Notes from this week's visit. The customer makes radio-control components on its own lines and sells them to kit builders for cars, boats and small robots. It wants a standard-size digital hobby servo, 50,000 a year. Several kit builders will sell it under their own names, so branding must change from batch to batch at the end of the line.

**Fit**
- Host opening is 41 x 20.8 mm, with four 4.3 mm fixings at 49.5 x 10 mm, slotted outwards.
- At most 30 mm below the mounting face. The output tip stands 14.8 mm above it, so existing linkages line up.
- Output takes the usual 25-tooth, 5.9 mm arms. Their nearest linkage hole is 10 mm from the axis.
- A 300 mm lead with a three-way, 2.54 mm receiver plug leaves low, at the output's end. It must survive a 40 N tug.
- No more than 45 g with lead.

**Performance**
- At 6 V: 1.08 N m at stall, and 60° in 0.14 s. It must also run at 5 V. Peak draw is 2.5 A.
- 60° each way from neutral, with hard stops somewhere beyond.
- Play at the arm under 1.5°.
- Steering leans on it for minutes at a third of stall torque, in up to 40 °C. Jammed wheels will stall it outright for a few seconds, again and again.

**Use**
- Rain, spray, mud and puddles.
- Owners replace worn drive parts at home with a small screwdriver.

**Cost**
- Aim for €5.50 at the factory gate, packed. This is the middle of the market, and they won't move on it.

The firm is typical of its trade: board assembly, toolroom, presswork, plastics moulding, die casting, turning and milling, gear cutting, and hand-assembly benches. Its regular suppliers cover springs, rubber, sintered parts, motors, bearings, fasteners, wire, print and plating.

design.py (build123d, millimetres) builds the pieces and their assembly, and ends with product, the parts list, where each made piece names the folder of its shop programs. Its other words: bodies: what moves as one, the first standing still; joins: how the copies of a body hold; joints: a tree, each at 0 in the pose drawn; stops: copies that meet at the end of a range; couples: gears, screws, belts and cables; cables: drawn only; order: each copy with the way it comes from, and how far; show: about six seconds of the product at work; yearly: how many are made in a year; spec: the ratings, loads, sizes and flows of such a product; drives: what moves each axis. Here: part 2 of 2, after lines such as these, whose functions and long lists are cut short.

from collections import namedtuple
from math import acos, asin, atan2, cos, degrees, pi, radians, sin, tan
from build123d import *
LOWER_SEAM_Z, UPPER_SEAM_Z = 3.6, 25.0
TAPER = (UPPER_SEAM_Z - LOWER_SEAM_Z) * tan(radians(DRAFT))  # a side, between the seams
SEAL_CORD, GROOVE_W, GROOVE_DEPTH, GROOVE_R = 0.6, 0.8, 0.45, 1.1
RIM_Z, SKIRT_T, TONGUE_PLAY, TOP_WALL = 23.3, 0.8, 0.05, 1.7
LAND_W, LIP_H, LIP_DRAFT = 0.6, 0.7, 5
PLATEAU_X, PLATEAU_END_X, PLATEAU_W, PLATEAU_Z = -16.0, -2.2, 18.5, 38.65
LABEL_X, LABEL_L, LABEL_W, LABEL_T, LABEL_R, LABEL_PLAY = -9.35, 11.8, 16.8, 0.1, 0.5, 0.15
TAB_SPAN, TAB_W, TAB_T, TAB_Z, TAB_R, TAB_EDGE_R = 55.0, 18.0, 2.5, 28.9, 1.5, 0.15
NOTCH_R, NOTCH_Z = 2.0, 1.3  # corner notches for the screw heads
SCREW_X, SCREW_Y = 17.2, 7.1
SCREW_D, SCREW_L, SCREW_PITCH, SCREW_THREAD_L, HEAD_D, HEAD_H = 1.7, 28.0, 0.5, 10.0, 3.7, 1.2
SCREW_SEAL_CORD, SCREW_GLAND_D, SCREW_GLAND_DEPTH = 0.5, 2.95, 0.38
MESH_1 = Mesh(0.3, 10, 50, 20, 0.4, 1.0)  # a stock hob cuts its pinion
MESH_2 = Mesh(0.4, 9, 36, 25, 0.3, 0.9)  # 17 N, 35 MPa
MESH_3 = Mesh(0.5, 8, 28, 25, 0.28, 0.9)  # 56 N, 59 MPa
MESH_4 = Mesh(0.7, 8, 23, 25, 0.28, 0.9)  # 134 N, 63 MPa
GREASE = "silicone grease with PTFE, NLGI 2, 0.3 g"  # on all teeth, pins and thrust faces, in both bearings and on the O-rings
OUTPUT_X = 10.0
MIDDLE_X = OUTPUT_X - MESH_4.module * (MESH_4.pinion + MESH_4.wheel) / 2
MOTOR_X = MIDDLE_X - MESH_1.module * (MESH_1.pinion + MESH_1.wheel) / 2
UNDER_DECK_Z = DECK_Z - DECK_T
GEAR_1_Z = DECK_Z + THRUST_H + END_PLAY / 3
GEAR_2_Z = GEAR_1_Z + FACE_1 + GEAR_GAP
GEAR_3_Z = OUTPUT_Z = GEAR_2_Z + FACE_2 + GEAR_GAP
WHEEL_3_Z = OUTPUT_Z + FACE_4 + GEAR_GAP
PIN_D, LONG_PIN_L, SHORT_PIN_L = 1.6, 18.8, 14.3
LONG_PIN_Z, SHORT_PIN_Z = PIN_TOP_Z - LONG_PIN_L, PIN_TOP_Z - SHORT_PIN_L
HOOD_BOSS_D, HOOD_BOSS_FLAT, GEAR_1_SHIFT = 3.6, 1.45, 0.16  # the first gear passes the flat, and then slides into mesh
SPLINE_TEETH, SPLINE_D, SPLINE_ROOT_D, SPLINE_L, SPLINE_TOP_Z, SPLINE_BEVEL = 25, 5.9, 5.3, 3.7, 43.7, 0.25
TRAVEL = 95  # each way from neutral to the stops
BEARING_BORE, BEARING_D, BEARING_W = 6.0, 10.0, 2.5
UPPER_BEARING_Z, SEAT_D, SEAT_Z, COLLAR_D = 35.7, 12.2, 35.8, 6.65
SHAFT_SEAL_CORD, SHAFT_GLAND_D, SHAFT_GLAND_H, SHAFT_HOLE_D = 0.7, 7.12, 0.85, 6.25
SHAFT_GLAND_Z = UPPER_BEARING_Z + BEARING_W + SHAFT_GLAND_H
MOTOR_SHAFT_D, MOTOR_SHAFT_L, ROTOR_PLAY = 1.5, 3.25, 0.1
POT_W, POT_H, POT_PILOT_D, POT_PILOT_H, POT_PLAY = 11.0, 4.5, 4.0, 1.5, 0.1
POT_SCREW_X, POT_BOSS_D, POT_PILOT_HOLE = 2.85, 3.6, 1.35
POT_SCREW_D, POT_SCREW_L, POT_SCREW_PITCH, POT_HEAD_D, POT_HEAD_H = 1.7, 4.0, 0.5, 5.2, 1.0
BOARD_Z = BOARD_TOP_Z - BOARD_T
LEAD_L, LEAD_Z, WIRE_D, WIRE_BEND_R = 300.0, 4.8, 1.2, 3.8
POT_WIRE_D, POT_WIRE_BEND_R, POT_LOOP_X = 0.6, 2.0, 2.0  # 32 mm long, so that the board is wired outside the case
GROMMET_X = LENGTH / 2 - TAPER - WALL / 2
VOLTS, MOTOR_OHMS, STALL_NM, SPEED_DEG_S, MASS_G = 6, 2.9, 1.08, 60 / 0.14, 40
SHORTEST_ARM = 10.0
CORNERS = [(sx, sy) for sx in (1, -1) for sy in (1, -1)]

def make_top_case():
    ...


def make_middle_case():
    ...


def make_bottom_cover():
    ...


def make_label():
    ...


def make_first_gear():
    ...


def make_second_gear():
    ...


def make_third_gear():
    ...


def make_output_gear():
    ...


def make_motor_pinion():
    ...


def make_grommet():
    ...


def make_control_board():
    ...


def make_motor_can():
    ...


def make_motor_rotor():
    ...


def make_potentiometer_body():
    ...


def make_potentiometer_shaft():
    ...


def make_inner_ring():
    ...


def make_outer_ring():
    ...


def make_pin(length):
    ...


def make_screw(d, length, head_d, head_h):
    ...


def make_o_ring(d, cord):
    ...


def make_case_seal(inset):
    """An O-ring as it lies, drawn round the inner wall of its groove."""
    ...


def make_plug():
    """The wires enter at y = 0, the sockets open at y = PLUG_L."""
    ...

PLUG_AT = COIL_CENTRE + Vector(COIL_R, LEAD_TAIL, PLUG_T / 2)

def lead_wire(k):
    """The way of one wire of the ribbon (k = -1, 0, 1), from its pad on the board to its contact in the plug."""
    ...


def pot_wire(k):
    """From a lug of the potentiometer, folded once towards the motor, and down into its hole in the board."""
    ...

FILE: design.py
if __name__ == "__main__":
    screw, screw_seal = make_screw(SCREW_D, SCREW_L, HEAD_D, HEAD_H), make_o_ring(SCREW_D, SCREW_SEAL_CORD)
    seal_drop, flipped = GROOVE_DEPTH / 2, (180, 0, 0)
    assembly = Compound(children=[
        Location() * make_middle_case(),  # Middle case-1
        Location() * make_top_case(),  # Top case-1
        Location() * make_bottom_cover(),  # Bottom cover-1
        Location((LABEL_X, 0, PLATEAU_Z - LABEL_T)) * make_label(),  # Label-1
        Location((OUTPUT_X, 0, OUTPUT_Z)) * make_output_gear(),  # Output gear-1
        Location((MIDDLE_X, 0, GEAR_3_Z)) * make_third_gear(),  # Third gear-1
        Location((MOTOR_X, 0, GEAR_2_Z)) * make_second_gear(),  # Second gear-1
        Location((MIDDLE_X, 0, GEAR_1_Z)) * make_first_gear(),  # First gear-1
        Location((MOTOR_X, 0, UNDER_DECK_Z + MOTOR_SHAFT_L), flipped) * make_motor_pinion(),  # Motor pinion-1
        Location((MOTOR_X, 0, UNDER_DECK_Z)) * make_motor_can(),  # Motor can-1
        Location((MOTOR_X, 0, UNDER_DECK_Z)) * make_motor_rotor(),  # Motor rotor-1
        Location((MIDDLE_X, 0, LONG_PIN_Z)) * make_pin(LONG_PIN_L),  # Long gear pin-1
        Location((MOTOR_X, 0, SHORT_PIN_Z)) * make_pin(SHORT_PIN_L),  # Short gear pin-1
        Location((OUTPUT_X, 0, UPPER_BEARING_Z)) * make_inner_ring(),  # Upper bearing inner ring-1
        Location((OUTPUT_X, 0, UPPER_BEARING_Z)) * make_outer_ring(),  # Upper bearing outer ring-1
        Location((OUTPUT_X, 0, OUTPUT_Z)) * make_inner_ring(),  # Lower bearing inner ring-1
        Location((OUTPUT_X, 0, OUTPUT_Z)) * make_outer_ring(),  # Lower bearing outer ring-1
        Location((OUTPUT_X, 0, UNDER_DECK_Z)) * make_potentiometer_body(),  # Potentiometer body-1
        Location((OUTPUT_X, 0, UNDER_DECK_Z)) * make_potentiometer_shaft(),  # Potentiometer shaft-1
        Location((POT_SCREW_X, 0, UNDER_DECK_Z - POT_H), flipped) * make_screw(POT_SCREW_D, POT_SCREW_L, POT_HEAD_D, POT_HEAD_H),  # Potentiometer screw-1
        Location((0, 0, BOARD_Z)) * make_control_board(),  # Control board-1
        Location((GROMMET_X, 0, LOWER_SEAM_Z)) * make_grommet(),  # Grommet-1
        Location(PLUG_AT) * make_plug(),  # Plug-1
        Location((OUTPUT_X, 0, SHAFT_GLAND_Z - SHAFT_SEAL_CORD / 2)) * make_o_ring(BEARING_BORE, SHAFT_SEAL_CORD),  # Shaft seal-1
        Location((0, 0, RIM_Z - seal_drop)) * make_case_seal(SKIRT_T),  # Upper case seal-1
        Location((0, 0, LOWER_SEAM_Z - seal_drop)) * make_case_seal(TAPER + LAND_W),  # Lower case seal-1
        *[Location((sx * SCREW_X, sy * SCREW_Y, NOTCH_Z + SCREW_GLAND_DEPTH / 2)) * screw_seal for sx, sy in CORNERS],  # Screw seal
        *[Location((sx * SCREW_X, sy * SCREW_Y, NOTCH_Z), flipped) * screw for sx, sy in CORNERS],  # Case screw
    ])

UP, DOWN = [0, 0, 1], [0, 0, -1]
CASE_BLACK, GEAR_BLACK, GEAR_WHITE = "#26292c plastic", "#141416 plastic", "#f0eee6 plastic"
MOTOR = "brushed DC servo motor 16 x 15, 6 V, 15000 rpm, stall 7.5 mN m at 2.1 A"
POTENTIOMETER = "servo potentiometer 11 mm, 5k linear, 220 deg, flatted shaft 3 mm"
MR106 = "ball bearing MR106 6 x 10 x 2.5, open, greased"
CASE_RING = "O-ring 33 x 0.6, NBR 50"
NITRILE = {"material": "rubber NBR", "finish": "black rubber"}


def self_forming(d, pitch, start, end):
    return [{"male": True, "d": d, "pitch": -pitch, "from": [0, 0, -start], "to": [0, 0, -end]}]


def hinge(name, x, z, **more):
    return {"name": name, "type": "hinge", "on": "case", "moves": name, "at": [x, 0, z], "axis": UP, **more}


def meshing(follows, drive, mesh, *between):
    return {"follows": follows, "drive": drive, "ratio": -mesh.wheel / mesh.pinion, "between": list(between)}


product = {
    "name": "Standard digital hobby servo",
    "yearly": 50000,
    "pieces": {
        "Middle case": {"folder": "middle_case", "material": "PBT-GF30", "finish": CASE_BLACK},
        "Top case": {"folder": "top_case", "material": "PBT-GF30", "finish": CASE_BLACK},
        "Bottom cover": {"folder": "bottom_cover", "material": "PBT-GF30", "finish": CASE_BLACK},
        "Label": {"folder": "label", "material": "PET", "finish": "#1576b8 plastic"},
        "Output gear": {"folder": "output_gear", "material": "PA6-GF30", "finish": GEAR_BLACK},
        "Third gear": {"folder": "third_gear", "material": "PA6-GF30", "finish": GEAR_BLACK},
        "Second gear": {"folder": "second_gear", "material": "PA6-GF30", "finish": GEAR_WHITE},  # its pinion carries 56 N at stall, too much for acetal
        "First gear": {"folder": "first_gear", "material": "acetal (POM)", "finish": GEAR_WHITE},
        "Motor pinion": {"folder": "motor_pinion", "material": "brass C360", "finish": "brass"},
        "Control board": {"folder": "control_board", "material": "FR4", "finish": "green"},
        "Grommet": {"folder": "grommet", **NITRILE},
        "Motor can": {"bought": MOTOR, "material": "steel", "finish": "zinc steel", "grams": 8.5},
        "Motor rotor": {"bought": MOTOR, "material": "steel", "finish": "steel", "grams": 4.5},
        "Potentiometer body": {"bought": POTENTIOMETER, "material": "PBT-GF30", "finish": "black plastic", "grams": 0.9},
        "Potentiometer shaft": {"bought": POTENTIOMETER, "material": "acetal (POM)", "finish": "black plastic", "grams": 0.2},
        "Upper bearing inner ring": {"bought": MR106, "material": "bearing steel 100Cr6", "finish": "steel", "grams": 0.2},
        "Upper bearing outer ring": {"bought": MR106, "material": "bearing steel 100Cr6", "finish": "steel", "grams": 0.35},
        "Lower bearing inner ring": {"bought": MR106, "material": "bearing steel 100Cr6", "finish": "steel", "grams": 0.2},
        "Lower bearing outer ring": {"bought": MR106, "material": "bearing steel 100Cr6", "finish": "steel", "grams": 0.35},
        "Long gear pin": {"bought": "dowel pin 1.6 x 18.8, hardened to 60 HRC and ground", "material": "bearing steel 100Cr6", "finish": "steel", "grams": 0.3},
        "Short gear pin": {"bought": "dowel pin 1.6 x 14.3, hardened to 60 HRC and ground", "material": "bearing steel 100Cr6", "finish": "steel", "grams": 0.23},
        "Case screw": {"bought": "thread-forming screw for plastics 1.7 x 28, low pan head, cross recess", "material": "steel", "finish": "nickel", "grams": 0.5,
                       "threads": self_forming(SCREW_D, SCREW_PITCH, SCREW_L - SCREW_THREAD_L, SCREW_L)},
        "Potentiometer screw": {"bought": "thread-forming screw for plastics 1.7 x 4, wide flat head, cross recess", "material": "steel", "finish": "nickel", "grams": 0.2,
                                "threads": self_forming(POT_SCREW_D, POT_SCREW_PITCH, 0, POT_SCREW_L)},
        "Shaft seal": {"bought": "ORING 6x0.7", **NITRILE},
        "Screw seal": {"bought": "ORING 1.7x0.5", **NITRILE},
        "Upper case seal": {"bought": CASE_RING, "grams": 0.04, **NITRILE},
        "Lower case seal": {"bought": CASE_RING, "grams": 0.04, **NITRILE},
        "Plug": {"bought": "three-way receiver plug, 2.54 mm pitch, 3 A, crimped on a 300 mm lead", "material": "PA6", "finish": "black plastic", "grams": 0.5},
    },
    "bodies": {
        "case": ["Middle case-1"],
        "output": ["Output gear-1", "Upper bearing inner ring-1", "Lower bearing outer ring-1", "Potentiometer shaft-1"],
        "third gear": ["Third gear-1"],
        "second gear": ["Second gear-1"],
        "first gear": ["First gear-1"],
        "rotor": ["Motor rotor-1", "Motor pinion-1"],
    },
    "joins": [
        ["Motor pinion-1", "Motor rotor-1", "press"],  # against the shaft's rear end, which spares the motor's bushes
        ["Motor can-1", "Middle case-1", "glue"],
        ["Motor can-1", "Control board-1", "solder"],
        ["Upper bearing outer ring-1", "Top case-1", "press"],
        ["Lower bearing outer ring-1", "Output gear-1", "press"],
        ["Label-1", "Top case-1", "glue"],  # self-adhesive
    ],
    "joints": [
        hinge("output", OUTPUT_X, UPPER_BEARING_Z, range=[-TRAVEL, TRAVEL]),
        hinge("third gear", MIDDLE_X, WHEEL_3_Z),
        hinge("second gear", MOTOR_X, WHEEL_3_Z),
        hinge("first gear", MIDDLE_X, GEAR_2_Z),
        hinge("rotor", MOTOR_X, UNDER_DECK_Z),
    ],
    "stops": [{"joint": "output", "at": side * TRAVEL, "between": ["Output gear-1", "Top case-1"]} for side in (-1, 1)],
    "couples": [
        meshing("third gear", "output", MESH_4, "Third gear-1", "Output gear-1"),
        meshing("second gear", "third gear", MESH_3, "Second gear-1", "Third gear-1"),
        meshing("first gear", "second gear", MESH_2, "First gear-1", "Second gear-1"),
        meshing("rotor", "first gear", MESH_1, "Motor pinion-1", "First gear-1"),
    ],
    # Behind lead, bridge and PTC the motor stalls at 1.8 A and 6.6 mN m; x 201 x 82% (greased) gives 1.08 N m.
    # Against the train's drag it runs at 14400 rpm, which is 60 degrees in 0.14 s.
    "drives": [{"joint": "output", "by": ["Motor can-1", "Motor rotor-1"], "rated": STALL_NM / 3, "peak": STALL_NM, "speed": SPEED_DEG_S, "brake": False}],
    # Rails: 5 to 6 V from the receiver through the red and brown wires, 1.8 A at stall (lead, plug and bridge bear 3 A);
    # 3.3 V, 10 mA, from the board's regulator, for the controller and the potentiometer.
    # Motor: H-bridge Q1 to Q4, through the PTC F1 (holds 1.1 A, trips at 2.2 A) and its two tags, soldered into the board.
    # The controller shorts the motor until it stops before reversing it, and cuts a stall to a third of full drive after 3 s.
    # Potentiometer: three wires to the holes of RV1, its wiper to the controller's ADC. Command: the orange wire, to the timer's capture input.
    # There is no brake, fan or stop button: cutting the supply stops the servo.
    "cables": [
        *[{"d": WIRE_D, "finish": colour, "through": lead_wire(k)} for k, colour in ((-1, "#5a3420 plastic"), (0, "#c0281e plastic"), (1, "#e8801c plastic"))],
        *[{"d": POT_WIRE_D, "finish": "#d8d8d0 plastic", "through": pot_wire(k)} for k in (-1, 0, 1)],
    ],
    # Motor, potentiometer and lead are all soldered to the board on the bench, before any of them goes into the case.
    "order": [
        {"group": "motor", "steps": [{"put": ["Motor can-1", "Motor rotor-1"]}, {"put": ["Motor pinion-1"], "from": UP, "travel": 6}]},
        {"group": "drive", "steps": [{"put": ["Control board-1"]}, {"put": ["@motor"], "from": UP, "travel": 5},
                                     {"put": ["Grommet-1"], "from": [1, 0, 0], "travel": 5}]},  # bonded onto the lead
        {"put": ["Middle case-1"]},
        {"put": ["Potentiometer body-1", "Potentiometer shaft-1"], "from": DOWN, "travel": 32},
        {"put": ["Potentiometer screw-1"], "from": DOWN, "travel": 20},  # the board waits beside the case, on the three long wires
        {"put": ["@drive"], "from": DOWN, "travel": 20},  # the pegs clock board and motor while the glue is wet
        {"put": ["First gear-1"], "path": [[GEAR_1_SHIFT, 0, 0], [0, 0, 14]], "grease": GREASE},
        {"put": ["Long gear pin-1", "Short gear pin-1"], "from": UP, "travel": 12, "grease": GREASE},
        {"put": ["Second gear-1"], "from": UP, "travel": 19, "grease": GREASE},
        {"group": "output", "steps": [{"put": ["Output gear-1"]},
                                      {"put": ["Lower bearing inner ring-1", "Lower bearing outer ring-1"], "from": DOWN, "travel": 5}]},
        {"put": ["@output"], "from": UP, "travel": 14, "grease": GREASE},  # onto the potentiometer's flats, at neutral
        {"put": ["Third gear-1"], "from": UP, "travel": 20, "grease": GREASE},
        {"put": ["Upper case seal-1"], "from": UP, "travel": 23},
        {"group": "lid", "steps": [{"put": ["Top case-1"]}, {"put": ["Shaft seal-1"], "from": DOWN, "travel": 18, "grease": GREASE},
                                   {"put": ["Upper bearing inner ring-1", "Upper bearing outer ring-1"], "from": DOWN, "travel": 18}]},
        {"put": ["@lid"], "from": UP, "travel": 23},  # it slides over shaft and pins
        {"group": "cover", "steps": [{"put": ["Bottom cover-1"]}, {"put": ["Lower case seal-1"], "from": UP, "travel": 5},
                                     {"put": [f"Screw seal-{n}" for n in range(1, 5)], "from": DOWN, "travel": 5}]},
        {"put": ["@cover"], "from": DOWN, "travel": 8},
        {"put": [f"Case screw-{n}" for n in range(1, 5)], "from": DOWN, "travel": 34},
        {"put": ["Label-1"], "from": UP, "travel": 8},
        {"put": ["Plug-1"], "from": [0, 1, 0], "travel": 10},
    ],
    "show": [
        {"move": {"output": 60}, "seconds": 1.0},
        {"move": {"output": -60}, "seconds": 1.5},
        {"move": {"output": 90}, "seconds": 1.2},
        {"move": {"output": -90}, "seconds": 1.5},
        {"move": {"output": 0}, "seconds": 0.8},
    ],
    "spec": {
        "size": [TAB_SPAN, None, SPLINE_TOP_Z], "grams": MASS_G, "volts": VOLTS, "watts": VOLTS**2 / MOTOR_OHMS,
        "loads": [{"joint": "output", "newton_metres": STALL_NM},
                  {"on": "Output gear-1", "newtons": 1000 * STALL_NM / SHORTEST_ARM, "way": [0, 1, 0], "at": [OUTPUT_X, 0, SPLINE_TOP_Z - SPLINE_L / 2]}],
    },
}
